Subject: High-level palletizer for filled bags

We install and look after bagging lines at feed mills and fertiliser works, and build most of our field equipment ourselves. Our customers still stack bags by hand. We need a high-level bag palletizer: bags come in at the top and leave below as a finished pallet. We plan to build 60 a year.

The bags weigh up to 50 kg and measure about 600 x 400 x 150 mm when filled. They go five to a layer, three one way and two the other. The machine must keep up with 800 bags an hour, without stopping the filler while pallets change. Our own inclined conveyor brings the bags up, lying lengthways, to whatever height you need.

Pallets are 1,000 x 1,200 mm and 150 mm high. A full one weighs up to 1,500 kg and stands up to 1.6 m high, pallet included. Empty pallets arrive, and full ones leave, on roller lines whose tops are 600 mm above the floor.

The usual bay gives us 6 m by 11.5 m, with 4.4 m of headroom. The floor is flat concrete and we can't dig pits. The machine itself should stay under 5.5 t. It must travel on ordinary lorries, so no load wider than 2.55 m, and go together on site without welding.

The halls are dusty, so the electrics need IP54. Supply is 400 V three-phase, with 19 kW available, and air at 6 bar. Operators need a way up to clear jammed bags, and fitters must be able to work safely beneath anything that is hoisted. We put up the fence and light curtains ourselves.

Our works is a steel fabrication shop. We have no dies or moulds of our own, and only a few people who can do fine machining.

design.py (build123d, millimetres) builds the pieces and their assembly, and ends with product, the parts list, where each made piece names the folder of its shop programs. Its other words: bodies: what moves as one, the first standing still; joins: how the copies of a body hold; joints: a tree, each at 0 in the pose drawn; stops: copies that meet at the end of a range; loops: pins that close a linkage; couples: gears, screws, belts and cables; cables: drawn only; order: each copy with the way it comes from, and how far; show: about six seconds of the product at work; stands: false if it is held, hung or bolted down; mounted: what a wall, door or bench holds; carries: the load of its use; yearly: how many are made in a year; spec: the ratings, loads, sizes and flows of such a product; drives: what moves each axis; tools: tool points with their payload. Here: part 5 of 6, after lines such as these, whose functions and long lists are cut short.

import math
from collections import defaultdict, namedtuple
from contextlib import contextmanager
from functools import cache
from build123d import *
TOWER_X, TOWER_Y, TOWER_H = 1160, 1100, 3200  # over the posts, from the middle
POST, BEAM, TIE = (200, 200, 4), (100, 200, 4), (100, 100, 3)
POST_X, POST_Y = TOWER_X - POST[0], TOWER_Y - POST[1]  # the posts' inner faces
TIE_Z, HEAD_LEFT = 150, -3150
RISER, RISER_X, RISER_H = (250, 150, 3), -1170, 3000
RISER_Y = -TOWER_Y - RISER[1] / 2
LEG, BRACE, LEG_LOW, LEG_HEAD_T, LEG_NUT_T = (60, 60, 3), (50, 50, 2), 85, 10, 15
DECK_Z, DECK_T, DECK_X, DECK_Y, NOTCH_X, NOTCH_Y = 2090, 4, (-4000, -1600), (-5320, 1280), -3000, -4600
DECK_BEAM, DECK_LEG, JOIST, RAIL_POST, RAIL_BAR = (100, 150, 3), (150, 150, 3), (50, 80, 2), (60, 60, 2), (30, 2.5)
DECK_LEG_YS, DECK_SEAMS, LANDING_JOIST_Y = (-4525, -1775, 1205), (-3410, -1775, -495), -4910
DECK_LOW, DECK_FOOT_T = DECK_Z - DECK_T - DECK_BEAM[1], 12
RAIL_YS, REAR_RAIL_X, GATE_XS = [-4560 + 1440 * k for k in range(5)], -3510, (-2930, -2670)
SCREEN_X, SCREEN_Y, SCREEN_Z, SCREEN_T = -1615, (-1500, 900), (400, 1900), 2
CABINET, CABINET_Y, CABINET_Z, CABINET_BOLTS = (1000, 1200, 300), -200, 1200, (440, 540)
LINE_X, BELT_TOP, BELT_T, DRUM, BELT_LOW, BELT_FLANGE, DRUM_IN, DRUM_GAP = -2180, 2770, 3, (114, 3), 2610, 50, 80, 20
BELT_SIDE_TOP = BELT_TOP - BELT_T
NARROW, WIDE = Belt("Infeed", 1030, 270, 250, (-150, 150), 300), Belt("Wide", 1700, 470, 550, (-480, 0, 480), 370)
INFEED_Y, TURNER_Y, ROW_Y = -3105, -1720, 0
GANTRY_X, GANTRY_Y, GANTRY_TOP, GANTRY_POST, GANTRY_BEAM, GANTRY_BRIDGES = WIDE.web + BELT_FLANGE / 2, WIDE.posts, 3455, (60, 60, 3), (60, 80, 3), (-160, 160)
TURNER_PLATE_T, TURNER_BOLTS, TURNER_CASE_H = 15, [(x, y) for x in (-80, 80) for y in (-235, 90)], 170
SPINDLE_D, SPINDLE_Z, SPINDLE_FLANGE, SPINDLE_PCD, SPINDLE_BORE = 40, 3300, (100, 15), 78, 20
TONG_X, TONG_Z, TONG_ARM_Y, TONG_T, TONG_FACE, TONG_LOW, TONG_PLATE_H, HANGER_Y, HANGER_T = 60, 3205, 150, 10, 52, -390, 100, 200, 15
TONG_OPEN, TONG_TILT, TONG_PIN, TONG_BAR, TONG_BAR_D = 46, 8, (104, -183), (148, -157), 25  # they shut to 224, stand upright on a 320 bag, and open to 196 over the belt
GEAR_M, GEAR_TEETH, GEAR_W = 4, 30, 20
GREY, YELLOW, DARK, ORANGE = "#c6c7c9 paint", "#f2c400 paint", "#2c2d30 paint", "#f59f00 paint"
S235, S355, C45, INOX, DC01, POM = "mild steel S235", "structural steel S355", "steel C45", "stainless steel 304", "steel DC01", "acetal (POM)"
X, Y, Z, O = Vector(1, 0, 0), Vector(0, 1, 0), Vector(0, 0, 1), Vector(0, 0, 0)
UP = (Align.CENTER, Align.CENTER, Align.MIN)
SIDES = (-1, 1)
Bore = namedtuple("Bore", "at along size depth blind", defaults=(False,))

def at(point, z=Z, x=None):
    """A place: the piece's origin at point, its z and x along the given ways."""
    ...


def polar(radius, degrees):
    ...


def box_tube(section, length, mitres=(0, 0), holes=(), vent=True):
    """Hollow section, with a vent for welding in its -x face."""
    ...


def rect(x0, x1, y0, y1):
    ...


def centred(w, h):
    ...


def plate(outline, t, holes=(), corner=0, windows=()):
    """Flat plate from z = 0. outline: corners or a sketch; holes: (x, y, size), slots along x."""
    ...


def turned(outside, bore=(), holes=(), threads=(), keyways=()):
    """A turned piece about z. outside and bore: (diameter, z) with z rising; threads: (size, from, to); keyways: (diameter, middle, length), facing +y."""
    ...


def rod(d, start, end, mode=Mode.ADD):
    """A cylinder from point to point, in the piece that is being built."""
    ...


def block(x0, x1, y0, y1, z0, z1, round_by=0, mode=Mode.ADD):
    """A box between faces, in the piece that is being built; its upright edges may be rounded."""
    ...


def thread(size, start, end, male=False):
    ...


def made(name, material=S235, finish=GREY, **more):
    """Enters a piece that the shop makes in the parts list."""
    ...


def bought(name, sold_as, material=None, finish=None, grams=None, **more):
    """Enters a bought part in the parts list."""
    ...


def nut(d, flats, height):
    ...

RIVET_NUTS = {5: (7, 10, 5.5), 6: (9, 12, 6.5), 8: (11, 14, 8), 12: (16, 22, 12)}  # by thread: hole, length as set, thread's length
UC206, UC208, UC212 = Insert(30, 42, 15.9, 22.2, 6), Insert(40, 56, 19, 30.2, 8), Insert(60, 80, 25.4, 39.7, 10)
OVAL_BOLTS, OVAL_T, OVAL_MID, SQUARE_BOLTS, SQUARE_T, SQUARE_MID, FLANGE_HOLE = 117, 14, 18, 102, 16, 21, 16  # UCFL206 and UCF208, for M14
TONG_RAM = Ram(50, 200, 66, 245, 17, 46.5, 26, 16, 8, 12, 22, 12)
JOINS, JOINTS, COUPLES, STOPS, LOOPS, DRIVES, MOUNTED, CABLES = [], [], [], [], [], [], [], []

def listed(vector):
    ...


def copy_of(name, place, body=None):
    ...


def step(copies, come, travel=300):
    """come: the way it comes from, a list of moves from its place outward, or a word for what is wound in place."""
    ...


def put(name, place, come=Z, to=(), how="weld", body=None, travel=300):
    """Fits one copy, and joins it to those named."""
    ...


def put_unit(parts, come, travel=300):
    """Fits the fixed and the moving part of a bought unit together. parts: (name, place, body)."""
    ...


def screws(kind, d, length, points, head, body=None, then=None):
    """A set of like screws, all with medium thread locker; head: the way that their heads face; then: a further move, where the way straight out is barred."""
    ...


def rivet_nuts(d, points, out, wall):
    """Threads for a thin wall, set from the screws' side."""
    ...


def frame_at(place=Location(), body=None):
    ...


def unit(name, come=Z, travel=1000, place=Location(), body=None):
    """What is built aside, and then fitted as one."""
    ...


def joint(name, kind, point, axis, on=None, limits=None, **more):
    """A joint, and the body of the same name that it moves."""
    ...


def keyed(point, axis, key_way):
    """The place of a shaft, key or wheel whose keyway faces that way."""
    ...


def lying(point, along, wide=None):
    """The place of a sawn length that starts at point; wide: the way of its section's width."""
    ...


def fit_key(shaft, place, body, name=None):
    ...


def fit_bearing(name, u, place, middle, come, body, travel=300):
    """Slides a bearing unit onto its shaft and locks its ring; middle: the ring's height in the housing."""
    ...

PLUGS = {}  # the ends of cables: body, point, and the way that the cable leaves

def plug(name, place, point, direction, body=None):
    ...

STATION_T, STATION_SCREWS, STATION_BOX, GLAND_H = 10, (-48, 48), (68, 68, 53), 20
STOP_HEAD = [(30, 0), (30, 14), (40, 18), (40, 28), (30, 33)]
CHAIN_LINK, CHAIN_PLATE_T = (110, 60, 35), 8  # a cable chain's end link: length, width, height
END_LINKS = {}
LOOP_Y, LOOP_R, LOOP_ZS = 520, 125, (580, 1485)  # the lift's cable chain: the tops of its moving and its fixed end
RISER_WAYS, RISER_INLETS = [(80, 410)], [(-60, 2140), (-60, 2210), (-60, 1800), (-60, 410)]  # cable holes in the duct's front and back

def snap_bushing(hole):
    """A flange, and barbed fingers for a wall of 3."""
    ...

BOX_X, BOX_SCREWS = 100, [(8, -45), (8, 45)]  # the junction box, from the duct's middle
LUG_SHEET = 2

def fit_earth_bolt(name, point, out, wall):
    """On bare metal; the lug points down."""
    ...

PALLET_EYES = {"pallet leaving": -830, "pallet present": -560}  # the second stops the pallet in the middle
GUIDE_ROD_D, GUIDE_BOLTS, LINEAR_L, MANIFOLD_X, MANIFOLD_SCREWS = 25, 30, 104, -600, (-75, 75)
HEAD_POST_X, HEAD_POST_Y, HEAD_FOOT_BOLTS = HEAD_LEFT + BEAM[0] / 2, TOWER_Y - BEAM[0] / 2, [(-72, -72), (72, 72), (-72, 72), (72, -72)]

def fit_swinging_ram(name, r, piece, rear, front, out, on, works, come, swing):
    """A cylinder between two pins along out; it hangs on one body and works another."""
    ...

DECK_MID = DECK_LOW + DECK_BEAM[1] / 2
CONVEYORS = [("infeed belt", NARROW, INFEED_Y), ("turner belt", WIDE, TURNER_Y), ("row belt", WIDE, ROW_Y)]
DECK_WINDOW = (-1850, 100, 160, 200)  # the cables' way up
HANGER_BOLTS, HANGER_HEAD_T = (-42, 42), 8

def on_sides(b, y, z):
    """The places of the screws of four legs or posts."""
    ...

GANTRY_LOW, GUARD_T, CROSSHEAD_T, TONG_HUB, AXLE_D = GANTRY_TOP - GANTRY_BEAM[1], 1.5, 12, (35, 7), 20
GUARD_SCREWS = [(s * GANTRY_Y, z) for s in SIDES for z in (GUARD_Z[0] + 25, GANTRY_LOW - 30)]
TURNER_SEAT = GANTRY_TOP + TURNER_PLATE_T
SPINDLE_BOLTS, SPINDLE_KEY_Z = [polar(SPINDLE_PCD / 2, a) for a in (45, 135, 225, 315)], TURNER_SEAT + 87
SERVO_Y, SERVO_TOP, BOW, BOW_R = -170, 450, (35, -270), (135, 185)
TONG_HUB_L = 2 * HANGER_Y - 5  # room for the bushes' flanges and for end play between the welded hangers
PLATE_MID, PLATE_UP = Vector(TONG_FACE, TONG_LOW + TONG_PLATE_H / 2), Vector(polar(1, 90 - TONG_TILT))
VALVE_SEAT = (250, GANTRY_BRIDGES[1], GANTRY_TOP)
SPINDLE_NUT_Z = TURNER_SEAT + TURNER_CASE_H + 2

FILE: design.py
def fit_tongs(turner):
    gears = {}
    for s, body in zip(SIDES, ("left tong", "tongs")):
        pivot = Vector(s * TONG_X, 0, TONG_Z)
        joint(body, "hinge", pivot, -Y, turner, (0, TONG_OPEN) if s > 0 else (-TONG_OPEN, 0))
        with unit(body, [s * X * 120, -Z * 200]):
            with frame_at(Pos(pivot), body):
                hub = put("Tong hub", at(-Y * TONG_HUB_L / 2, Y))
                arm_at = lambda e: at(Y * (e * TONG_ARM_Y + s * TONG_T / 2), -s * Y, s * X)
                through, pin = (Vector(s * x, 0, z) for x, z in (TONG_BAR, TONG_PIN))
                arms = [put("Tong arm", arm_at(-1), -Y, hub)]
                bar = put("Tong bar", at(through - Y * (TONG_ARM_Y + TONG_T / 2), Y), Y, arms)
                put("Tong lug", at(through - Y * TONG_T / 2, Y, pin - through), Y, bar)
                arms.append(put("Tong arm", arm_at(1), Y, [hub, bar]))
                put("Tong plate", at((s * PLATE_MID.X, 0, PLATE_MID.Y), (s * PLATE_UP.X, 0, PLATE_UP.Y), -s * Y), -s * X, arms)
                gears[s] = put("Tong gear", at(Y * (TONG_ARM_Y + 18), Y, X) * Rot(0, 0, 90 * (s + 1) / GEAR_TEETH), Y, hub)
                for e in SIDES:
                    put("Small bush", at(e * Y * TONG_HUB_L / 2, e * Y), e * Y, hub, "press", travel=60)
            put("Tong axle", at(pivot - Y * HANGER_Y, Y), Y, travel=450)
    for e in SIDES:
        screws("Bolt", 10, 35, [(s * TONG_X, e * (HANGER_Y + HANGER_T), TONG_Z) for s in SIDES], e * Y)
    pins = [Vector(s * (TONG_X + TONG_PIN[0]), 0, TONG_Z + TONG_PIN[1]) for s in SIDES]
    cylinder = fit_swinging_ram("tong", TONG_RAM, "Tong cylinder", *pins, Y, "left tong", "tongs", [-Z * 50, Y * 700], (-TONG_OPEN - 2, 2))
    COUPLES.append({"follows": "left tong", "drive": "tongs", "ratio": -1, "between": [gears[-1], gears[1]]})
    DRIVES.append({"joint": "tongs", "by": cylinder, "rated": 345, "peak": 385, "speed": 120})  # for both tongs, shut; 280 N m on a 400 bag; wide open, where they carry only themselves, 110 N m


def build_turner():
    with unit("turner", Z, 1200, Pos(LINE_X, TURNER_Y, 0)):
        z = GANTRY_LOW + GANTRY_BEAM[1] / 2
        cross = [put("Gantry cross beam", lying((-GANTRY_X, -GANTRY_Y, z), X, -Y))]
        sides = [put("Gantry side beam", lying((s * GANTRY_X, -s * GANTRY_Y, z), s * Y, s * X), Z, cross) for s in SIDES]
        cross.append(put("Gantry cross beam", lying((GANTRY_X, GANTRY_Y, z), -X, Y), Z, sides))
        bridges = [put("Gantry bridge", lying((GANTRY_BEAM[0] / 2 - GANTRY_X, y, z), X, Y), Z, sides) for y in GANTRY_BRIDGES]
        put("Turner plate", Pos(0, 0, GANTRY_TOP), Z, bridges)
        for s, side in zip(SIDES, sides):
            for e, beam in zip(SIDES, cross):
                post = put("Gantry post", at((s * GANTRY_X, e * GANTRY_Y, BELT_SIDE_TOP + LEG_HEAD_T), Z, s * X), -Z, [side, beam])
                put("Post plate", Pos(s * GANTRY_X, e * GANTRY_Y, BELT_SIDE_TOP), -Z, post)
                rivet_nuts(6, [(s * (GANTRY_X + GANTRY_POST[0] / 2), e * GANTRY_Y, z) for _, z in GUARD_SCREWS[:2]], s * X, post)
        turner = joint("turner", "hinge", (0, 0, SPINDLE_Z), Z, limits=(-90, 180))
        with unit("spindle", -Z, 500):
            put("Spindle", Pos(0, 0, SPINDLE_Z), body=turner)
            fit_bearing("Spindle bearing", UC208, at((0, 0, GANTRY_TOP), -Z), SQUARE_MID, Z, turner)
        screws("Bolt", 14, 30, [(a * SQUARE_BOLTS / 2, b * SQUARE_BOLTS / 2, GANTRY_TOP - SQUARE_T) for a in SIDES for b in SIDES], -Z)
        fit_key(SPINDLE_D, Pos(0, 0, SPINDLE_KEY_Z), turner)
        motor = put_unit([("Turner motor", Pos(0, 0, TURNER_SEAT), None), ("Turner motor shaft", Pos(0, 0, SPINDLE_KEY_Z), turner)], Z)
        screws("Bolt", 12, 35, [(x, y, GANTRY_TOP) for x, y in TURNER_BOLTS], -Z)
        put("Spindle nut", Pos(0, 0, SPINDLE_NUT_Z), body=turner)
        with frame_at(body=turner):
            with unit("crosshead", -Z):
                head = put("Crosshead", Pos(0, 0, SPINDLE_Z - CROSSHEAD_T))
                for e in SIDES:
                    put("Tong hanger", at((0, e * (HANGER_Y + HANGER_T / 2) + HANGER_T / 2, TONG_Z), -Y, X), -Z, head)
            screws("Bolt", 8, 25, [(x, y, SPINDLE_Z - CROSSHEAD_T) for x, y in SPINDLE_BOLTS], -Z)
            fit_tongs(turner)
        rivet_nuts(5, [Vector(VALVE_SEAT) + X * x for x in MANIFOLD_SCREWS], Z, bridges[1])
        put("Valve", Pos(VALVE_SEAT))
        screws("Cap screw", 5, 20, [Vector(VALVE_SEAT) + Vector(x, 0, 8) for x in MANIFOLD_SCREWS], Z)
        for s in SIDES:
            face = s * (GANTRY_X + GANTRY_POST[0] / 2)
            put("Turner guard", at((face, 0, 0), s * X, s * Y), s * X)
            screws("Cap screw", 6, 16, [(face + s * GUARD_T, y, z) for y, z in GUARD_SCREWS], s * X)
    with frame_at(Pos(LINE_X, TURNER_Y, 0)):
        screws("Bolt", 8, 25, on_sides(WIDE, GANTRY_Y, BELT_SIDE_TOP + LEG_HEAD_T), Z)
    DRIVES.append({"joint": turner, "by": motor, "rated": 170, "peak": 450, "speed": 360, "brake": True})


# ---------------------------------------------------------------- screen, cabinet and junction box
SCREEN_TUBE = (50, 50, 4)
HANGER_YS = [SCREEN_Y[0] + 25, *[CABINET_Y + s * CABINET_BOLTS[0] for s in SIDES], SCREEN_Y[1] - 25]
HANGER_X, HANGER_LOW, HANGER_TOP, SCREEN_SCREWS = SCREEN_X - SCREEN_TUBE[0] / 2, SCREEN_Z[0] + SCREEN_TUBE[0], DECK_LOW - HANGER_HEAD_T, (500, 1150, 1850)
WALL, BOSS, PANEL_T, WIRING_Z, GLAND_Z, GLAND_PITCH, RIM = 1.5, 15, 3, 228, 250, 45, (30, 10)  # z: before the cabinet's back
GLAND_BORES = (22, 16, 22, 12, 8, 10, 10, 10, 14, 10, 8, *[5] * 6, *[6] * 4)  # the cables that they take
GLANDS = [(GLAND_PITCH * ((len(GLAND_BORES) - 1) / 2 - k), d) for k, d in enumerate(GLAND_BORES)]
PANEL_Z, BACK_Z, PANEL_BOLTS = WALL + BOSS + PANEL_T, WALL + 3, [(a * 435, b * 490) for a in SIDES for b in SIDES]
DOOR_SEAL, DOOR_GAP, DOOR_SWING, DOOR_TUBE, DOOR_FRAME = (20, 6), 4, 120, (20, 20, 2), (400, 552)  # the seal's foam is squeezed by a third
DOOR_Z = CABINET[2] + DOOR_GAP
DOOR_FACE = DOOR_Z + PANEL_T
HINGE_AT, HINGE_YS, HINGE_OFF = Vector(-CABINET[0] / 2 - 10, 0, DOOR_Z + 10), (-450, 450), 10  # HINGE_OFF: from its axis to the cabinet's side
WALL_LEAF_SCREWS, DOOR_LEAF_SCREWS = [(s * 25, -44) for s in SIDES], [(65, s * 25) for s in SIDES]  # (y, z) and (x, y), from the hinge's axis
LATCHES, LATCH_L, CAM_L = [(445, s * 350) for s in SIDES], DOOR_FACE - CABINET[2] + RIM[1], 40
STOP_AT, SWITCH_AT, PANEL_EARTH, COVER_EARTH = (290, 300), (202, 500), (-410, -420), (-350, -300)
Fitting = namedtuple("Fitting", "at window screws")  # what is set into the cabinet's door, with a flange 5 thick
FITTINGS = {"Touch screen": Fitting((60, 300), (250, 190), (280, 180)), "Filter fan": Fitting((250, -410), (224, 224), (236, 236)),
            "Outlet filter": Fitting((-250, 410), (224, 224), (236, 236)), "Switch handle": Fitting(SWITCH_AT, (40, 40), (60, 56))}
AIR_SCREWS = [(150, 80), (150, 0)]
BOX, BOX_Y, BOX_GLANDS, BOX_INLETS, BOX_SEAL = (220, 195, 190), -1202.5, [(-60, -45, 32), (20, 40, 50)], [(-30, -1), (-30, 56)], (10, 3, 2)  # the seal: width, thickness, squeezed
BOX_LID_SCREWS = [(a * (BOX[0] / 2 - 9), b * (BOX[1] / 2 - 9)) for a in SIDES for b in SIDES]
Module = namedtuple("Module", "sold_as size grams places shaft", defaults=(0,))  # all are inside the cabinet
SAFE_DRIVE = "with fieldbus, safe torque off, safe brake output"
MODULES = {
    "Main switch": Module("main switch 3 poles 400 V 63 A, with terminal shrouds and a shaft for a door coupling", (76, 76, 70), 450, [SWITCH_AT], DOOR_Z - PANEL_Z - 20),
    "Breaker bank": Module("bank of eleven circuit breakers 400 V, 6 to 25 A", (330, 90, 75), 2600, [(60, 390)]),
    "Control breaker": Module("circuit breaker 3 poles 400 V 6 A", (54, 90, 75), 350, [(-140, 390)]),
    "Contactor": Module("contactor 400 V 50 A AC-3, coil 24 V, with mirror contact", (55, 110, 125), 1000, [(370, 390), (290, 390)]),
    "Safety relay": Module("configurable two-channel safety relay 24 V, 20 input pairs, with instant and delayed contacts 6 A", (135, 100, 115), 750, [(-245, 390)]),
    "Power supply": Module("power supply 400 V to 24 V 10 A, 240 W", (60, 125, 120), 900, [(-360, 390)]),
    "Lift inverter": Module(f"inverter 400 V 7.5 kW 18 A, {SAFE_DRIVE} and encoder input", (140, 295, 190), 4500, [(340, 130)]),
    "Layer inverter": Module(f"inverter 400 V 2.2 kW 5.6 A, {SAFE_DRIVE} and encoder input", (100, 200, 165), 1900, [(190, 130), (-310, -190)]),
    "Servo drive": Module(f"servo drive 400 V 1.5 kW 5 A, 15 A peak, {SAFE_DRIVE} and encoder input", (80, 230, 190), 2400, [(70, 130)]),
    "Controller": Module("programmable controller 24 V, 32 inputs, 24 outputs 0.5 A, fieldbus", (260, 100, 75), 900, [(-140, 130)]),
    "Brake resistor": Module("braking resistor 75 ohm 2 kW with thermostat", (80, 300, 60), 2500, [(-380, 130)]),
    "Inverter": Module(f"inverter 400 V 1.5 kW 4.1 A, {SAFE_DRIVE} and encoder input", (73, 200, 165), 1500, [(310 - 100 * k, -190) for k in range(6)]),
    "Terminal rail": Module("rail of 100 spring terminals 2.5 to 10 mm2, with earth terminals", (700, 60, 50), 1800, [(0, -430)])}


def module_screws(m, x=0, y=0):
    return [(x, y + s * (m.size[1] / 2 + 9)) for s in SIDES]


def fitting_screws(f, x=0, y=0):
    return [(x + a * f.screws[0] / 2, y + b * f.screws[1] / 2) for a in SIDES for b in SIDES]


MODULE_SCREWS = [point for m in MODULES.values() for place in m.places for point in module_screws(m, *place)]
FITTING_SCREWS = [point for f in FITTINGS.values() for point in fitting_screws(f, *f.at)]
HINGE_WALL_SCREWS = [(-CABINET[0] / 2, middle + y, HINGE_AT.Z + z) for middle in HINGE_YS for y, z in WALL_LEAF_SCREWS]
HINGE_DOOR_SCREWS = [(HINGE_AT.X + x, middle + y) for middle in HINGE_YS for x, y in DOOR_LEAF_SCREWS]


@made("Screen hanger")
def make_screen_hanger():
    half, wall = SCREEN_TUBE[0] / 2, SCREEN_TUBE[2]
    holes = [Bore((half, 0, z - HANGER_LOW), -X, RIVET_NUTS[6][0], wall) for z in SCREEN_SCREWS]
    holes += [Bore((-half, 0, CABINET_Z + s * CABINET_BOLTS[1] - HANGER_LOW), X, RIVET_NUTS[8][0], wall) for s in SIDES]
    return box_tube(SCREEN_TUBE, HANGER_TOP - HANGER_LOW, holes=holes, vent=False)


@made("Hanger head")
def make_hanger_head():
    return plate(centred(66, 120), HANGER_HEAD_T, [(0, y, 13) for y in HANGER_BOLTS], 6)


@made("Screen rail")
def make_screen_rail():
    return box_tube(SCREEN_TUBE, SCREEN_Y[1] - SCREEN_Y[0], vent=False)


@made("Screen", DC01, "#a4a6a9 paint")
def make_screen():
    return plate(rect(*SCREEN_Y, *SCREEN_Z), SCREEN_T, [(y, z, 7) for y in HANGER_YS for z in SCREEN_SCREWS], 4)


@made("Mounting panel", "galvanised steel DX51D", "zinc steel")
def make_mounting_panel():
    holes = [*[(x, y, RIVET_NUTS[5][0]) for x, y in MODULE_SCREWS], (*PANEL_EARTH, RIVET_NUTS[8][0])]
    return plate(centred(CABINET[0] - 80, CABINET[1] - 80), PANEL_T, holes + [(x, y, 10) for x, y in PANEL_BOLTS], 8)


def module(m):
    """Case with two fixing lugs, a terminal step and a display or lever."""
    w, h, d = m.size
    with BuildPart() as case:
        block(-w / 2, w / 2, -h / 2, h / 2, 0, 0.7 * d, 2)
        block(-w / 2, w / 2, -0.3 * h, 0.3 * h, 0, d, 2)
        block(-0.3 * w, 0.3 * w, 0.05 * h, 0.22 * h, d - 2, d, mode=Mode.SUBTRACT)
        block(-12, 12, -h / 2 - 18, h / 2 + 18, 0, 3, 3)
        if m.shaft:
            rod(8, O, Z * m.shaft)
        for x, y in module_screws(m):
            rod(5.5, (x, y, 0), (x, y, 3), Mode.SUBTRACT)
    return case.part


for _name, _m in MODULES.items():
    bought(_name, _m.sold_as, "PC", "#4a4e54 plastic", _m.grams)(lambda m=_m: module(m))


@bought("Cabinet", "steel wall enclosure 1000 x 1200 x 300, IP55, with cable glands", "steel", GREY, 32000,
        threads=[*[thread("M6", point, Vector(point) + X * 10) for point in HINGE_WALL_SCREWS], *[thread("M8", (x, y, WALL + BOSS), (x, y, WALL)) for x, y in PANEL_BOLTS],
                 *[thread("M5", (-CABINET[0] / 2, y, z), (8 - CABINET[0] / 2, y, z)) for z, y in AIR_SCREWS]])
def make_cabinet():
    (w, h, d), (rim, lip) = CABINET, RIM
    with BuildPart() as case:
        block(-w / 2, w / 2, -h / 2, h / 2, 0, d, 4)
        block(WALL - w / 2, w / 2 - WALL, WALL - h / 2, h / 2 - WALL, WALL, d - lip, 2.5, Mode.SUBTRACT)
        block(rim - w / 2, w / 2 - rim, rim - h / 2, h / 2 - rim, WALL, d, 5, Mode.SUBTRACT)
        for x, bore in GLANDS:
            rod(bore + 12, (x, h / 2, GLAND_Z), (x, h / 2 + GLAND_H, GLAND_Z))
            rod(bore + 0.5, (x, h / 2 - WALL, GLAND_Z), (x, h / 2 + GLAND_H, GLAND_Z), Mode.SUBTRACT)
        with GridLocations(2 * CABINET_BOLTS[0], 2 * CABINET_BOLTS[1], 2, 2):
            Cylinder(20, BACK_Z, align=UP)
            Cylinder(4.5, BACK_Z, align=UP, mode=Mode.SUBTRACT)
        for x, y in PANEL_BOLTS:
            rod(24, (x, y, 0), (x, y, WALL + BOSS))
            rod(8, (x, y, WALL), (x, y, WALL + BOSS), Mode.SUBTRACT)
        for size, deep, points in ((6, 10, HINGE_WALL_SCREWS), (5, 8, [(-w / 2, y, z) for z, y in AIR_SCREWS])):
            for point in points:
                rod(size + 7, point, Vector(point) + X * deep)
                rod(size, point, Vector(point) + X * deep, Mode.SUBTRACT)
    return case.part


@made("Cabinet cover", DC01)
def make_cabinet_cover():  # the door
    holes = [(*COVER_EARTH, 9), *[(x, y, 22.5) for x, y in (STOP_AT, *LATCHES)]]
    holes += [(x, y, RIVET_NUTS[d][0]) for d, points in ((5, FITTING_SCREWS), (6, HINGE_DOOR_SCREWS)) for x, y in points]
    return plate(centred(*CABINET[:2]), PANEL_T, holes, 4, windows=[(*f.at, *f.window) for f in FITTINGS.values()])


@made("Door stile")
def make_door_stile():
    return box_tube(DOOR_TUBE, 2 * DOOR_FRAME[1] - DOOR_TUBE[0], vent=False)


@made("Door rail")
def make_door_rail():
    return box_tube(DOOR_TUBE, 2 * DOOR_FRAME[0] + DOOR_TUBE[0], vent=False)


def frame_of(w, h, wide, t, corner, inner_corner, holes=()):
    """A flat ring from z = 0."""
    with BuildPart() as ring:
        block(-w / 2, w / 2, -h / 2, h / 2, 0, t, corner)
        block(wide - w / 2, w / 2 - wide, wide - h / 2, h / 2 - wide, 0, t, inner_corner, Mode.SUBTRACT)
        for x, y in holes:
            rod(5.5, (x, y, 0), (x, y, t), Mode.SUBTRACT)
    return ring.part


bought("Door seal", "self-adhesive seal of closed-cell EPDM foam, 20 x 6, 4280 long", "foam", "black rubber", 75)(lambda: frame_of(CABINET[0] - 10, CABINET[1] - 10, *DOOR_SEAL, 25, 5))
DOOR_HINGE = "screw-on cabinet hinge, 80 long, pin 8, with a stop at 120 degrees"


@bought("Wall leaf", DOOR_HINGE, "zinc", "black paint", 200)
def make_wall_leaf():
    """The pin lies along y."""
    with BuildPart() as leaf:
        block(HINGE_OFF - 5, HINGE_OFF, -40, 40, -56, -9)
        for y0, y1 in ((-40, -20.2), (20.2, 40)):
            block(0, HINGE_OFF, y0, y1, -12, 0)
            rod(16, Y * y0, Y * y1)
            with Locations(Rot(0, -DOOR_SWING, 0) * Pos(0, y0, DOOR_FACE - HINGE_AT.Z)):
                Box(30, y1 - y0, 10, align=Align.MIN)  # the finger that the open door meets
        rod(8, -Y * 40, Y * 40)
        for y, z in WALL_LEAF_SCREWS:
            rod(6.6, (0, y, z), (HINGE_OFF, y, z), Mode.SUBTRACT)
    return leaf.part


@bought("Door leaf", DOOR_HINGE, "zinc", "black paint", 230)
def make_door_leaf():
    low = DOOR_FACE - HINGE_AT.Z
    with BuildPart() as leaf:
        rod(16, -Y * 20, Y * 20)
        block(0, 40, -20, 20, low, low + 5)
        block(35, 77, -40, 40, low, low + 5, 4)
        rod(8.1, -Y * 20, Y * 20, Mode.SUBTRACT)
        for x, y in DOOR_LEAF_SCREWS:
            rod(6.6, (x, y, low), (x, y, 0), Mode.SUBTRACT)
    return leaf.part


LATCH = "quarter-turn latch M22 x 1.5 with key square, friction ring and seal, IP65"


@bought("Latch housing", LATCH, "zinc", "chrome", 35, threads=[thread("M22x1.5", -Z * PANEL_T, Z * (1 - LATCH_L), True)])
def make_latch_housing():
    return turned([(22, 1 - LATCH_L), (22, 0), (28, 0), (28, 3), (24, 6)], [(12.1, 1 - LATCH_L), (12.1, -9.05), (16.1, -9.05), (16.1, -5.95), (12.1, -5.95), (12.1, -3), (17, -3), (17, 6)])


@bought("Latch spindle", LATCH, "zinc", "chrome", 15, threads=[thread("M5", -Z * (LATCH_L + 3.8), Z * (6 - LATCH_L))])
def make_latch_spindle():
    with BuildPart() as spindle:
        rod(12, -Z * LATCH_L, -Z * 3)
        rod(16, -Z * 9, -Z * 6)
        block(-4, 4, -4, 4, -LATCH_L - 3.8, 5)
        rod(5, -Z * (LATCH_L + 3.8), Z * (6 - LATCH_L), Mode.SUBTRACT)
    return spindle.part


@bought("Latch nut", "thin nut M22 x 1.5 for a quarter-turn latch", "zinc", "zinc steel", 9, threads=[thread("M22x1.5", O, Z * 5)])
def make_latch_nut():
    return nut(22, 27, 5)


@bought("Latch cam", "ramped cam 40 for a quarter-turn latch, square 8", "steel", "zinc steel", 21)
def make_latch_cam():
    with BuildPart() as cam:
        block(-10, CAM_L, -9, 9, -4, 0, 6)
        block(-4.05, 4.05, -4.05, 4.05, -4, 0, mode=Mode.SUBTRACT)
        with BuildSketch(Plane.YZ.offset(12)) as ramps:  # they draw the door onto its seal
            Polygon((2, 0), (9, -3), (9, 0), align=None)
            mirror(about=Plane.YZ)
        extrude(ramps.sketch, amount=CAM_L, dir=X, mode=Mode.SUBTRACT)
    return cam.part


def set_in(f, depth):
    """Flange and body of a fitting, in the piece that is being built."""
    (w, h), (across, up) = f.window, f.screws
    block(-across / 2 - 10, across / 2 + 10, -up / 2 - 15, up / 2 + 15, 0, 5, 6)
    block(2 - w / 2, w / 2 - 2, 2 - h / 2, h / 2 - 2, -depth, 0, min(w, h) / 8)
    for x, y in fitting_screws(f):
        rod(5.5, (x, y, 0), (x, y, 5), Mode.SUBTRACT)


@bought("Touch screen", "operator touch panel 10 inch, 24 V 12 W", "PC", "#22252a plastic", 1300)
def make_touch_screen():
    with BuildPart() as panel:
        set_in(FITTINGS["Touch screen"], 40)
        block(-110, 110, -70, 70, 4, 5, mode=Mode.SUBTRACT)
    return panel.part


@bought("Switch handle", "lockable door-coupling handle for a main switch, which bars the door while it is on, IP65", "PC", "#c81e1e plastic", 130)
def make_switch_handle():
    with BuildPart() as handle:
        set_in(FITTINGS["Switch handle"], 40)
        rod(64, Z * 5, Z * 15)
        block(-7, 7, -32, 32, 15, 38, 5)
        rod(14, -Z * 40, -Z * 18, Mode.SUBTRACT)  # the coupling's jaws are not drawn
    return handle.part


def grille(depth):
    """Louvres before a filter mat; the mat and the impeller are not drawn."""
    with BuildPart() as case:
        set_in(FITTINGS["Filter fan"], depth)
        block(-102, 102, -102, 102, -depth, 0, 24, Mode.SUBTRACT)
        with GridLocations(0, 14, 1, 13):
            Box(180, 8, 5, align=UP, mode=Mode.SUBTRACT)
    return case.part


bought("Filter fan", "filter fan 24 V 45 W, 300 m3/h, IP54", "ABS", "#b9bbbe plastic", 1500)(lambda: grille(105))
bought("Outlet filter", "outlet filter for a cabinet, IP54", "ABS", "#b9bbbe plastic", 450)(lambda: grille(25))


@bought("Stop button", "emergency stop button 22 mm, two break contacts, 24 V", "PC", "#c81e1e plastic", 40, threads=[thread("M22x1.5", -Z * PANEL_T, -Z * 15, True)])
def make_stop_button():
    return turned([(20, -45), (20, -15), (22, -15), (22, 0), *STOP_HEAD])


@bought("Button nut", "lock ring M22 x 1.5 for push buttons", "PC", "black plastic", 2.5, threads=[thread("M22x1.5", O, Z * 7)])
def make_button_nut():
    return nut(22, 28, 7)


@bought("Air unit", "air service unit G1/2: shut-off and dump valve 24 V, filter, regulator 6 bar, pressure switch", "aluminium", "#55585c paint", 1500)
def make_air_unit():
    with BuildPart() as service:
        block(-20, 20, -52, 52, 0, 3, 3)
        block(-85, 85, -28, 28, 3, 66, 4)
        rod(46, (40, -28, 38), (40, -130, 38))
        rod(40, (40, 28, 38), (40, 80, 38))
        for s in SIDES:
            rod(5.5, (0, 40 * s, 0), (0, 40 * s, 3), Mode.SUBTRACT)
    return service.part


@bought("Junction box", "steel terminal box 220 x 195 x 190, IP65, with 80 terminals", "steel", "#d8d9db paint", 2900, threads=[thread("M5", (x, y, BOX[2]), (x, y, BOX[2] - 12)) for x, y in BOX_LID_SCREWS])
def make_junction_box():
    w, d, h = BOX
    with BuildPart() as case:
        block(-w / 2, w / 2, -d / 2, d / 2, 0, h, 8)
        block(WALL - w / 2, w / 2 - WALL, WALL - d / 2, d / 2 - WALL, WALL, h, 8 - WALL, Mode.SUBTRACT)
        block(w / 2 - 45, w / 2 - 1, -75, 75, 60, 110)  # the terminals, as one block
        with Locations((0, 0, h - 2)):
            add(frame_of(w, d, BOX_SEAL[0], 2, 8, 25))
        for x, y in BOX_INLETS:
            rod(60, (x, y, 0), (x, y, PANEL_T))
        for x, y in BOX_INLETS:
            rod(50, (x, y, 0), (x, y, PANEL_T), Mode.SUBTRACT)
        for x, y in BOX_LID_SCREWS:
            rod(17, (x, y, h - 14), (x, y, h))
            rod(5, (x, y, h - 12), (x, y, h), Mode.SUBTRACT)
        for x, y in BOX_SCREWS:
            rod(7, (x - BOX_X, y + RISER_Y - BOX_Y, 0), (x - BOX_X, y + RISER_Y - BOX_Y, WALL), Mode.SUBTRACT)
    return case.part


bought("Lid seal", "lid gasket of closed-cell EPDM foam for a terminal box 220 x 195", "foam", "black rubber", 4)(lambda: frame_of(*BOX[:2], *BOX_SEAL[:2], 8, 25, BOX_LID_SCREWS))


@bought("Conduit bushing", "snap-in entry for a 25 conduit in a 32 mm hole, with sealing lip", "PA6", "black plastic", 2.2)
def make_conduit_bushing():  # its lip is not drawn
    return snap_bushing(BOX_GLANDS[0][2])


@made("Junction box lid", DC01, "#d8d9db paint")
def make_junction_box_lid():
    return plate(centred(*BOX[:2]), PANEL_T, [*[(x, y, 5.5) for x, y in BOX_LID_SCREWS], *BOX_GLANDS], 8)


def hang_screen_frame():
    with unit("screen frame", [-Z * 20, -X * 400]):
        rail = put("Screen rail", lying((HANGER_X, SCREEN_Y[0], HANGER_LOW - SCREEN_TUBE[0] / 2), Y))
        hangers = [put("Screen hanger", Pos(HANGER_X, y, HANGER_LOW), Z, rail) for y in HANGER_YS]
        for y, hanger in zip(HANGER_YS, hangers):
            put("Hanger head", Pos(HANGER_X, y, HANGER_TOP), Z, hanger)
            rivet_nuts(6, [(SCREEN_X, y, z) for z in SCREEN_SCREWS], X, hanger)
        for y, hanger in zip(HANGER_YS[1:3], hangers[1:3]):
            rivet_nuts(8, [(SCREEN_X - SCREEN_TUBE[0], y, CABINET_Z + s * CABINET_BOLTS[1]) for s in SIDES], -X, hanger)
        fit_earth_bolt("platform earth", (SCREEN_X - SCREEN_TUBE[0], HANGER_YS[-1], CABINET_Z + CABINET_BOLTS[1]), -X, hangers[-1])
    screws("Bolt", 12, 30, [(HANGER_X, y + bolt, HANGER_TOP) for y in HANGER_YS for bolt in HANGER_BOLTS], -Z)


CABINET_PLACE = keyed((SCREEN_X - SCREEN_TUBE[0], CABINET_Y, CABINET_Z), -X, Z)
BOX_AT = Vector(RISER_X + BOX_X, BOX_Y, RISER_H)


def fit_fitting(name):
    f = FITTINGS[name]
    put(name, Pos(*f.at, DOOR_FACE))
    screws("Cap screw", 5, 16, [(x, y, DOOR_FACE + 5) for x, y in fitting_screws(f, *f.at)], Z)


def hang_door(case):
    """It is hinged, sealed and latched, and the main switch's handle lets it open only when the switch is off."""
    latches = ["door latch 1", "door latch 2"]
    door = joint("cabinet door", "hinge", HINGE_AT, -Y, limits=(0, DOOR_SWING), holds_by="hand", after=dict.fromkeys(latches, 90))
    with frame_at(body=door):
        with unit(door, [-X * 18, Z * 300]):
            cover = put("Cabinet cover", Pos(0, 0, DOOR_Z))
            (across, up), z, half = DOOR_FRAME, DOOR_Z - DOOR_TUBE[1] / 2, DOOR_TUBE[0] / 2
            rails = [put("Door rail", lying((-across - half, s * up, z), X), -Z, cover) for s in SIDES]
            for s in SIDES:
                put("Door stile", lying((s * across, half - up, z), Y), -Z, [cover, *rails])
            rivet_nuts(5, [(x, y, DOOR_FACE) for x, y in FITTING_SCREWS], Z, cover)
            rivet_nuts(6, [(x, y, DOOR_FACE) for x, y in HINGE_DOOR_SCREWS], Z, cover)
            seal = put("Door seal", Pos(0, 0, DOOR_Z - DOOR_SEAL[1]), -Z, cover, "glue")
            lug = at((*COVER_EARTH, DOOR_Z), -Z, -Y)
            screws("Cap screw", 8, 16, [(*COVER_EARTH, DOOR_FACE)], Z)
            put("Earth lug", lug, -Z, travel=20)
            put("Nut M8", lug * Pos(0, 0, LUG_SHEET), -Z, travel=20)
            plug("door earth", lug, (30, 0, 4.5), X)
            for name in ("Touch screen", "Filter fan", "Outlet filter"):
                fit_fitting(name)
            for name, s in (("Touch screen", -1), ("Filter fan", 1)):
                plug(name.lower(), Pos(*FITTINGS[name].at, DOOR_FACE), (0, s * (FITTINGS[name].window[1] / 2 - 2), -32), s * Y)
            put("Stop button", Pos(*STOP_AT, DOOR_FACE))
            put("Button nut", at((*STOP_AT, DOOR_Z), -Z), -Z)
            plug("stop button", Pos(*STOP_AT, DOOR_FACE), -Z * 45, -Z)
            for name, (x, y) in zip(latches, LATCHES):
                with frame_at(Pos(x, y, DOOR_FACE)):
                    joint(name, "hinge", O, Z, limits=(0, 90), holds_by=put_unit([("Latch housing", Location(), None), ("Latch spindle", Location(), name)], Z, 40))
                    put("Latch nut", at(-Z * PANEL_T, -Z), -Z, travel=30)
                    put("Latch cam", Pos(0, 0, -LATCH_L), -Z, body=name, travel=20)
                    screws("Cap screw", 5, 8, [-Z * (LATCH_L + 4)], -Z, name)
    for y in HINGE_YS:
        leaves = put_unit([("Wall leaf", Pos(HINGE_AT + Y * y), None), ("Door leaf", Pos(HINGE_AT + Y * y), door)], -X, 120)
    screws("Cap screw", 6, 12, [Vector(point) - X * 5 for point in HINGE_WALL_SCREWS], -X)
    with frame_at(body=door):
        screws("Cap screw", 6, 16, [(x, y, DOOR_FACE + 5) for x, y in HINGE_DOOR_SCREWS], Z)
        fit_fitting("Switch handle")
    STOPS.extend([{"joint": door, "at": 0, "between": [seal, case]}, {"joint": door, "at": DOOR_SWING, "between": [cover, leaves[0]]}])


def build_controls():
    put("Screen", at((SCREEN_X, 0, 0), X, Y), X, travel=100)
    screws("Cap screw", 6, 16, [(SCREEN_X + SCREEN_T, y, z) for y in HANGER_YS for z in SCREEN_SCREWS], X)
    with frame_at(CABINET_PLACE):
        case = put("Cabinet", Location())
        screws("Bolt", 8, 20, [(a * CABINET_BOLTS[0], b * CABINET_BOLTS[1], BACK_Z) for a in SIDES for b in SIDES], Z)
        with unit("mounting panel", Z, 500):
            panel = put("Mounting panel", Pos(0, 0, WALL + BOSS))
            rivet_nuts(5, [(x, y, PANEL_Z) for x, y in MODULE_SCREWS], Z, panel)
            fit_earth_bolt("panel earth", (*PANEL_EARTH, PANEL_Z), Z, panel)
            for name, m in MODULES.items():
                step([copy_of(name, Pos(x, y, PANEL_Z)) for x, y in m.places], Z)
                for k, (x, y) in enumerate(m.places):
                    for end, s in (("", 1), (" in", -1)):
                        plug(f"{name} {k + 1}{end}", Pos(x, y, PANEL_Z), (0, 0.4 * s * m.size[1], 0.7 * m.size[2]), Z)
            screws("Cap screw", 5, 16, [(x, y, PANEL_Z + 3) for x, y in MODULE_SCREWS], Z)
        screws("Bolt", 8, 16, [(x, y, PANEL_Z) for x, y in PANEL_BOLTS], Z)
        air = at((-CABINET[0] / 2, sum(y for _, y in AIR_SCREWS) / 2, AIR_SCREWS[0][0]), -X, Z)
        put("Air unit", air, -X, travel=200)
        screws("Cap screw", 5, 10, [(-CABINET[0] / 2 - 3, y, z) for z, y in AIR_SCREWS], -X)
        for name, s in (("air in", -1), ("air out", 1)):
            plug(name, air, (85 * s, 0, 38), s * X)
        plug("air unit", air, (-50, 0, 66), Z)
        plug("dump valve", air, (-20, 0, 66), Z)
        hang_door(case)
    with frame_at(Pos(BOX_AT)):
        box, top = put("Junction box", Location()), BOX[2] + BOX_SEAL[2]
        screws("Cap screw", 6, 10, [(x - BOX_X, y + RISER_Y - BOX_Y, WALL) for x, y in BOX_SCREWS], Z, then=X * 50 + Z * 250)
        for x, y in BOX_INLETS:
            put("Cable bushing", Pos(x, y, PANEL_T), Z, box, "snap", travel=BOX[2] + 20)
        with unit("junction box lid", Z, 100):
            lid = put("Junction box lid", Pos(0, 0, top))
            put("Lid seal", Pos(0, 0, top - BOX_SEAL[1]), -Z, lid, "glue")
        for name, (x, y, _) in zip(("Conduit bushing", "Cable bushing"), BOX_GLANDS):
            put(name, Pos(x, y, top + PANEL_T), Z, lid, "snap", travel=20)
        screws("Cap screw", 5, 16, [(x, y, top + PANEL_T) for x, y in BOX_LID_SCREWS], Z)


# ---------------------------------------------------------------- cables, air tubes and leaf chains
SAME, END = None, "end"  # in a corner of a route: the coordinate of the corner before, or of the route's end
BLACK, SIGNAL, SAFE, AIR, EARTH = "black rubber", "#b0b2b5 plastic", "#8d9094 plastic", "#d8b650 plastic", "#7fae2e plastic"


def course(d, start, corners, end):
    """From plug to plug round the corners, which may begin with the body that carries them from there on."""
    (body, first, out), (last_body, last, back) = (PLUGS[e] if isinstance(e, str) else e for e in (start, end))
    first, last, lead = Vector(first), Vector(last), 4 * d
    route, goal = [(body, first), (body, first + Vector(out) * lead)], last + Vector(back) * lead
    for corner in corners:
        body = corner[0] if len(corner) == 4 else body
        route.append((body, Vector(*[was if c is SAME else aim if c == END else c for c, was, aim in zip(corner[-3:], route[-1][1], goal)])))
    route += [(last_body, goal), (last_body, last)]
    route = [now for before, now in zip([None, *route], route) if not before or (now[1] - before[1]).length > 1]
    through = [(route[0][0], first, Vector(out))]
    for (_, a), (body, b), (_, c) in zip(route, route[1:], route[2:]):
        arrive, leave = (b - a).normalized(), (c - b).normalized()
        if arrive.dot(leave) < 0.999:
            r = min(lead, 0.48 * (b - a).length, 0.48 * (c - b).length)
            through += [(body, b - arrive * r, arrive), (body, b + leave * r, leave)]
    through.append((last_body, last, -Vector(back)))
    return through


def lay(d, finish, through):
    CABLES.append({"d": d, "finish": finish, "through": [[body, listed(p), listed(v)] for body, p, v in through]})


def cable(d, finish, start, corners, end):
    lay(d, finish, course(d, start, corners, end))


CABLE_CHAINS = {"pusher": (1440, "pusher"), "lift": (1430, "frame")}  # length, and the body that its bend is drawn on


def link_mouth(name, aside, along=0):
    """Where a lead leaves an end link."""
    body, place = END_LINKS[name]
    return body, (place * Pos(along, 0, CHAIN_LINK[2] / 2)).position + Y * aside, -Plane(place).x_dir


def chain_bend(name, aside):
    """From the fixed end link round the bend to the moving one."""
    (fixed, a, back), (moving, b, _) = (link_mouth(f"{name} {end}", aside, CHAIN_LINK[0]) for end in ("fixed", "moving"))
    (long, body), ahead = CABLE_CHAINS[name], (a - b).dot(back)
    across = b - a + back * ahead
    turn = a - back * (long - math.pi * across.length / 2 + ahead) / 2
    return [(fixed, a, -back), (body, turn, -back), (body, turn + across / 2 - back * across.length / 2, across.normalized()), (body, turn + across, back), (moving, b, back)]


def carry_on(name, aside, corners, end):
    """Leads the last cable on from a cable chain's fixed end."""
    onward = [*chain_bend(name, aside), *course(CABLES[-1]["d"], link_mouth(f"{name} moving", aside), corners, end)]
    CABLES[-1]["through"] += [[body, listed(p), listed(v)] for body, p, v in onward]


def on_frame(point, out):
    return "frame", Vector(point), out


TAKEN, FREE_GLANDS, LANES = defaultdict(int), list(GLANDS), []
GLAND_X, WIRING_X, ROOF_Z = CABINET_PLACE.position.X - GLAND_Z, CABINET_PLACE.position.X - WIRING_Z, CABINET_Z + CABINET[1] / 2


def next_terminal(name):
    """The leads of one device lie side by side."""
    body, point, out = PLUGS[name]
    k, TAKEN[name] = TAKEN[name], TAKEN[name] + 1
    return body, point + Y * (14 * (-1) ** k * ((k + 1) // 2)), out


def next_gland(d):
    """The y of the first free gland for that cable."""
    gland = next(g for g in FREE_GLANDS if g[1] == d)
    FREE_GLANDS.remove(gland)
    return CABINET_Y - gland[0]


def out_of_roof(d):
    return [(GLAND_X, SAME, SAME), (SAME, SAME, ROOF_Z - 200), (SAME, next_gland(d), ROOF_Z - 150), (SAME, SAME, DECK_LOW - 45)]


def from_cabinet(d, finish, start, corners, end):
    """Up in front of the panel, out through the roof, and through the deck's window in a lane of its own."""
    k, inside = len(LANES), start[0].isupper()
    LANES.append((DECK_WINDOW[0] - 54 + 36 * (k % 4), DECK_WINDOW[1] - 72 + 36 * (k // 4)))
    rise = out_of_roof(d) if inside else [(SAME, SAME, DECK_LOW - 60)]
    cable(d, finish, next_terminal(start) if inside else start, [*rise, (*LANES[k], DECK_LOW + 40), (SAME, SAME, DECK_Z + 15 + 14 * (k % 4)), *corners], end)


def in_cabinet(d, finish, start, end):
    cable(d, finish, next_terminal(start), [(WIRING_X, SAME, SAME), (SAME, END, SAME), (SAME, SAME, END)], next_terminal(end))


def onto_door(d, finish, start, end, k):
    """In a slack loop beside the hinges."""
    hinge, door, top = CABINET_Y + CABINET[0] / 2 - 50, CABINET_PLACE.position.X - DOOR_Z + 55, CABINET_Z + 100 - 12 * k
    loop = [(WIRING_X, SAME, SAME), (SAME, SAME, top), (SAME, hinge - 8 * k, SAME), (SAME, SAME, top - 250), ("cabinet door", door, hinge - 100, SAME), (SAME, SAME, END), (SAME, END, SAME)]
    cable(d, finish, next_terminal(start), loop, end)

def wire_cabinet():
    for d, finish, end in ((22, BLACK, "Main switch 1"), (14, AIR, "air in")):  # the site's supplies pass beside the rear leg's foot, and come up behind the leg
        x = DECK_X[1] - DECK_LEG[0] - 2 * d
        inside = [(GLAND_X, next_gland(d), SAME), (SAME, SAME, ROOF_Z - 130), (SAME, END, END)] if finish == BLACK else [(END, END, SAME)]
        cable(d, finish, on_frame((x - 60, DECK_Y[1] + 200, d / 2), -Y), [(SAME, DECK_LEG_YS[2], SAME), (x, SAME, 500), (SAME, SAME, DECK_LOW - 35), *inside], next_terminal(end))
    tower_drives = ["Layer inverter 1", "Layer inverter 2", "Inverter 6", "Inverter 5", "Inverter 4"]
    drives = ["Servo drive 1", "Lift inverter 1", *tower_drives, "Inverter 3", "Inverter 2", "Inverter 1"]
    inputs = [f"{drive} in" for drive in drives]
    power = [("Main switch 1 in", "Contactor 1 in"), ("Contactor 1", "Contactor 2"), ("Contactor 2 in", "Breaker bank 1 in"), ("Main switch 1 in", "Control breaker 1 in"), ("Control breaker 1", "Power supply 1 in")]
    power += [("Lift inverter 1", "Brake resistor 1"), *[(drive, "Terminal rail 1") for drive in tower_drives], *[("Breaker bank 1", end) for end in inputs]]
    control = [("Power supply 1", "Controller 1 in"), ("Power supply 1", "Safety relay 1 in"), ("Controller 1 in", "Terminal rail 1")]
    fieldbus = zip(["Controller 1 in", *drives], drives)  # from the controller through all ten drives
    torque_off = zip(["Safety relay 1 in", *inputs], inputs)  # two channels, from the safety relay through all ten drives
    safety = [("Safety relay 1 in", end) for end in ("Contactor 1", "Contactor 2", "Controller 1")]
    for d, finish, pairs in ((10, BLACK, power), (5, SIGNAL, [*control, *fieldbus]), (5, SAFE, [*safety, *torque_off])):
        for start, end in pairs:
            in_cabinet(d, finish, start, end)
    for k, lead in enumerate(((5, SIGNAL, "Power supply 1", "filter fan"), (5, SIGNAL, "Controller 1 in", "touch screen"), (5, SAFE, "Safety relay 1", "stop button"), (6, EARTH, "Terminal rail 1 in", "door earth"))):
        onto_door(*lead, k)
    for finish, start, end in ((SIGNAL, "Controller 1", "air unit"), (SAFE, "Safety relay 1", "dump valve")):
        cable(5, finish, next_terminal(start), [*out_of_roof(5), (END, END, SAME)], end)
    for start in ("Terminal rail 1 in", "Main switch 1"):  # the supply's earth core lands beside the switch
        cable(6, EARTH, next_terminal(start), [(WIRING_X, SAME, SAME), (SAME, END, SAME), (SAME, SAME, END)], "panel earth")
    cable(6, EARTH, next_terminal("Terminal rail 1"), [*out_of_roof(6), (SAME, 800, SAME), (END, SAME, END)], "platform earth")


def wire_stops():
    """The deck's stops lie in two loops; their cables keep off the walkway."""
    edge, along = DECK_X[0] - 14, DECK_MID + 30
    up_post = lambda y, out=0: [(edge - out, SAME, SAME), (SAME, SAME, along), (SAME, y + 45, SAME), (SAME, SAME, END), (END, SAME, SAME)]
    cable(6, SAFE, next_terminal("Safety relay 1"), [*out_of_roof(6), *up_post(RAIL_YS[2])], "operator panel")
    cable(8, SIGNAL, next_terminal("Controller 1"), [*out_of_roof(8), *up_post(RAIL_YS[2], 8)], "operator panel")
    cable(6, SAFE, "operator panel", [(SAME, RAIL_YS[2] - 45, SAME), *up_post(RAIL_YS[0])], "stair head stop")
    from_cabinet(6, SAFE, "Safety relay 1", [(HEAD_POST_X + 70, SAME, SAME), (SAME, 900, SAME), (END, SAME, DECK_Z + 35), (SAME, END, SAME)], "rear head post stop")
    cable(6, SAFE, "rear head post stop", [(SAME, SAME, DECK_Z + 25), (SAME, 890, SAME), (HEAD_POST_X + 60, SAME, SAME), (SAME, -890, SAME), (END, SAME, SAME), (SAME, END, SAME)], "front head post stop")


def wire_deck():
    from_cabinet(16, BLACK, "Lift inverter 1", [(-1770, 300, SAME), (SAME, END, SAME), (SAME, SAME, END)], "lift")
    for k, (name, belt, _) in enumerate(CONVEYORS):
        from_cabinet(10, BLACK, f"Inverter {k + 1}", [(-2950 - 15 * k, SAME, SAME), (SAME, END, SAME), (END, END, SAME)], name)
        from_cabinet(5, SIGNAL, "Controller 1", [(-3000 - 10 * k, SAME, SAME), (SAME, PLUGS[f"{name} eye"][1].Y - 290 * (belt is NARROW), SAME), (END, SAME, SAME), (SAME, SAME, END)], f"{name} eye")
    post_x, post_y, top = LINE_X - GANTRY_X - 75, TURNER_Y - GANTRY_Y, GANTRY_TOP + 10
    for k, (d, finish, z) in enumerate(((12, "#e07820 plastic", 330), (8, "#3f7d4a plastic", SERVO_TOP - 25))):
        socket = on_frame((LINE_X, TURNER_Y + SERVO_Y - 100, TURNER_SEAT + z), -Y)
        from_cabinet(d, finish, "Servo drive 1", [(-2500, SAME, SAME), (SAME, post_y + 20 * k, SAME), (post_x, SAME, SAME), (SAME, SAME, top), (END, SAME, SAME), (END, END, top + 90)], socket)
    valve = Vector(LINE_X, TURNER_Y, 0) + Vector(VALVE_SEAT)
    for k, (d, finish, start) in enumerate(((5, SIGNAL, "Controller 1"), (8, AIR, "air out"))):
        from_cabinet(d, finish, start, [(-2500, SAME, SAME), (SAME, TURNER_Y + GANTRY_Y - 20 * k, SAME), (post_x, SAME, SAME), (SAME, SAME, top), (END, SAME, SAME), (END, END, top)], on_frame(valve + Vector(28 * k - 14, 38, 20), Y))
    for k, (d, finish, port) in enumerate(((6, AIR, "tong rear"), (6, AIR, "tong front"), (5, SIGNAL, "tong switches"))):  # through the hollow spindle, where they twist
        x, y = polar(4.5, 120 * k)
        corners = [(LINE_X + 22 + 8 * k, SAME, SAME), (SAME, SAME, SPINDLE_NUT_Z + 45), (LINE_X + x, TURNER_Y + y, SAME), ("turner", SAME, SAME, TONG_Z + 45), (SAME, TURNER_Y + 90, SAME), (SAME, SAME, TONG_Z - 90), ("tong cylinder", END, SAME, END)]
        cable(d, finish, on_frame(valve + Vector(-62, 14 * k - 14, 25), -X), corners, port)
    for k, (d, finish, start) in enumerate(((22, BLACK, "Terminal rail 1"), (14, SIGNAL, "Controller 1"), (10, SAFE, "Safety relay 1"))):  # the trunks to the junction box
        (x, z), inlet, aside = RISER_INLETS[k > 0], BOX_AT + Vector(BOX_INLETS[k > 0]), (0, -7, 7)[k]
        corners = [(-1770 + 25 * k, -100, SAME), (SAME, -700 + 25 * k, SAME), (RISER_X + x, SAME, z + aside), (SAME, inlet.Y + aside, SAME), (inlet.X, SAME, z + 300), (SAME, SAME, END)]
        from_cabinet(d, finish, start, corners, terminal_in_box())
    from_cabinet(6, EARTH, "Terminal rail 1", [(-1695, -100, SAME), (SAME, -625, SAME), (-1300, SAME, SAME), (SAME, SAME, END), (SAME, END, SAME)], "tower earth")


def terminal_in_box():
    k, TAKEN["box"] = TAKEN["box"], TAKEN["box"] + 1
    return on_frame(BOX_AT + Vector(BOX[0] / 2 - 45, 12 * (k % 11) - 60, 68 + 12 * (k // 11)), -X)


def from_box(d, finish, corners, end):
    """Out through the lid and onto the head beams, which the cables follow in lanes."""
    k, TAKEN["lid"] = TAKEN["lid"], TAKEN["lid"] + 1
    gland, lane = BOX_AT + Vector(BOX_GLANDS[1][:2]) + Vector(polar(15, 36 * k)), 8 * k - 36
    spread = [[c + lane * math.copysign(1, c) if c in (HEAD_POST_Y, -HEAD_POST_Y, HEAD_POST_X, TOWER_X - 50) else c for c in corner] for corner in corners]
    cable(d, finish, terminal_in_box(), [(gland.X, gland.Y, RISER_H + 150), (SAME, SAME, TOWER_H + 40), (SAME, -HEAD_POST_Y - lane, TOWER_H + d / 2 + 1), *spread], end)


def from_riser(d, finish, hole, corners, end):
    """Down the riser, and out through one of its holes."""
    k, TAKEN[hole] = TAKEN[hole], TAKEN[hole] + 1
    inlet = BOX_AT + Vector(BOX_INLETS[finish != BLACK]) + Vector(polar(17, 27 * TAKEN["box"]))
    (x, z, _), out = Vector(hole) + Vector(polar(14, 32 * k)), -1 if hole in RISER_WAYS else 1
    cable(d, finish, terminal_in_box(), [(inlet.X, inlet.Y, SAME), (SAME, SAME, z + 150), (RISER_X + x, RISER_Y, z), (SAME, RISER_Y + out * 130, SAME), *corners], end)


def along_low_tie(d, finish, corners, end):
    k = TAKEN[RISER_INLETS[3]]
    from_riser(d, finish, RISER_INLETS[3], [(-TOWER_X - 10 - 3 * k, SAME, SAME), (SAME, 20 - POST_Y, TIE_Z + TIE[1] / 2 + d / 2 + 1), (27 - TOWER_X + 7 * k, SAME, SAME), *corners], end)


def wire_lift():
    to_arm = [(SAME, POST_Y - 10, SAME), (SAME, SAME, LOOP_ZS[1] - 60), (SAME, END, SAME), (SAME, SAME, LOOP_ZS[1] + 70), (END, SAME, SAME)]
    to_bed = lambda k: [(SAME, SAME, LOOP_ZS[0] + 90), (SAME, LOOP_Y + 60 + 9 * k, SAME), (SAME, SAME, 300)]
    along_low_tie(10, BLACK, to_arm, link_mouth("lift fixed", 0))
    carry_on("lift", 0, [*to_bed(0), (-150, SAME, SAME), (SAME, END, SAME), (SAME, SAME, END)], "lift rollers")
    for k, (s, (name, y)) in enumerate(zip(SIDES, PALLET_EYES.items()), 1):
        along_low_tie(5, SIGNAL, to_arm, link_mouth("lift fixed", 8 * s))
        carry_on("lift", 8 * s, [*to_bed(k), (670 - 6 * k, SAME, SAME), (SAME, y + 130, SAME), (800, SAME, SAME), (END, SAME, END)], name)
    round_post = lambda k: [(SAME, POST_Y - 20, SAME), (-TOWER_X - 8 - 8 * k, SAME, SAME)]
    to_feed = lambda k, x: [*round_post(k), (SAME, 1600 + 9 * k, SAME), (SAME, SAME, 5), (x, SAME, SAME), (SAME, END, SAME), (SAME, SAME, END)]
    to_outfeed = lambda k, x: [(-800, -1305 - 12 * k, SAME), (-700, SAME, 300), (x, SAME, SAME), (SAME, END, SAME), (SAME, SAME, END)]
    for k, (d, finish, end, x) in enumerate(((10, BLACK, "", -150), (5, SIGNAL, " front eye", END), (5, SIGNAL, " rear eye", END))):
        along_low_tie(d, finish, to_feed(k, x), f"pallet feed rollers{end}")
        from_riser(d, finish, RISER_WAYS[0], to_outfeed(k, x), f"outfeed rollers{end}")
    along_low_tie(5, SAFE, [*round_post(3), (SAME, END, SAME), (SAME, SAME, END)], "rear lock pin")
    for finish, name in ((SAFE, "front lift chain"), (SAFE, "rear lift chain"), (SAFE, "lift bottom limit"), (SIGNAL, "lift low")):
        along_low_tie(5, finish, [(SAME, END, SAME), (SAME, SAME, END)], name)
    from_riser(5, SAFE, RISER_INLETS[2], [(END, SAME, END)], "front lock pin")
    from_riser(5, SAFE, RISER_INLETS[2], [(-TOWER_X - 10, SAME, SAME), (SAME, END, SAME), (SAME, SAME, END)], "lift top limit")
    from_riser(6, SAFE, RISER_INLETS[2], [(END, SAME, SAME), (SAME, SAME, END)], "riser stop")
    for s in SIDES:
        lay(20, "black plastic", chain_bend("lift", 20 * s))
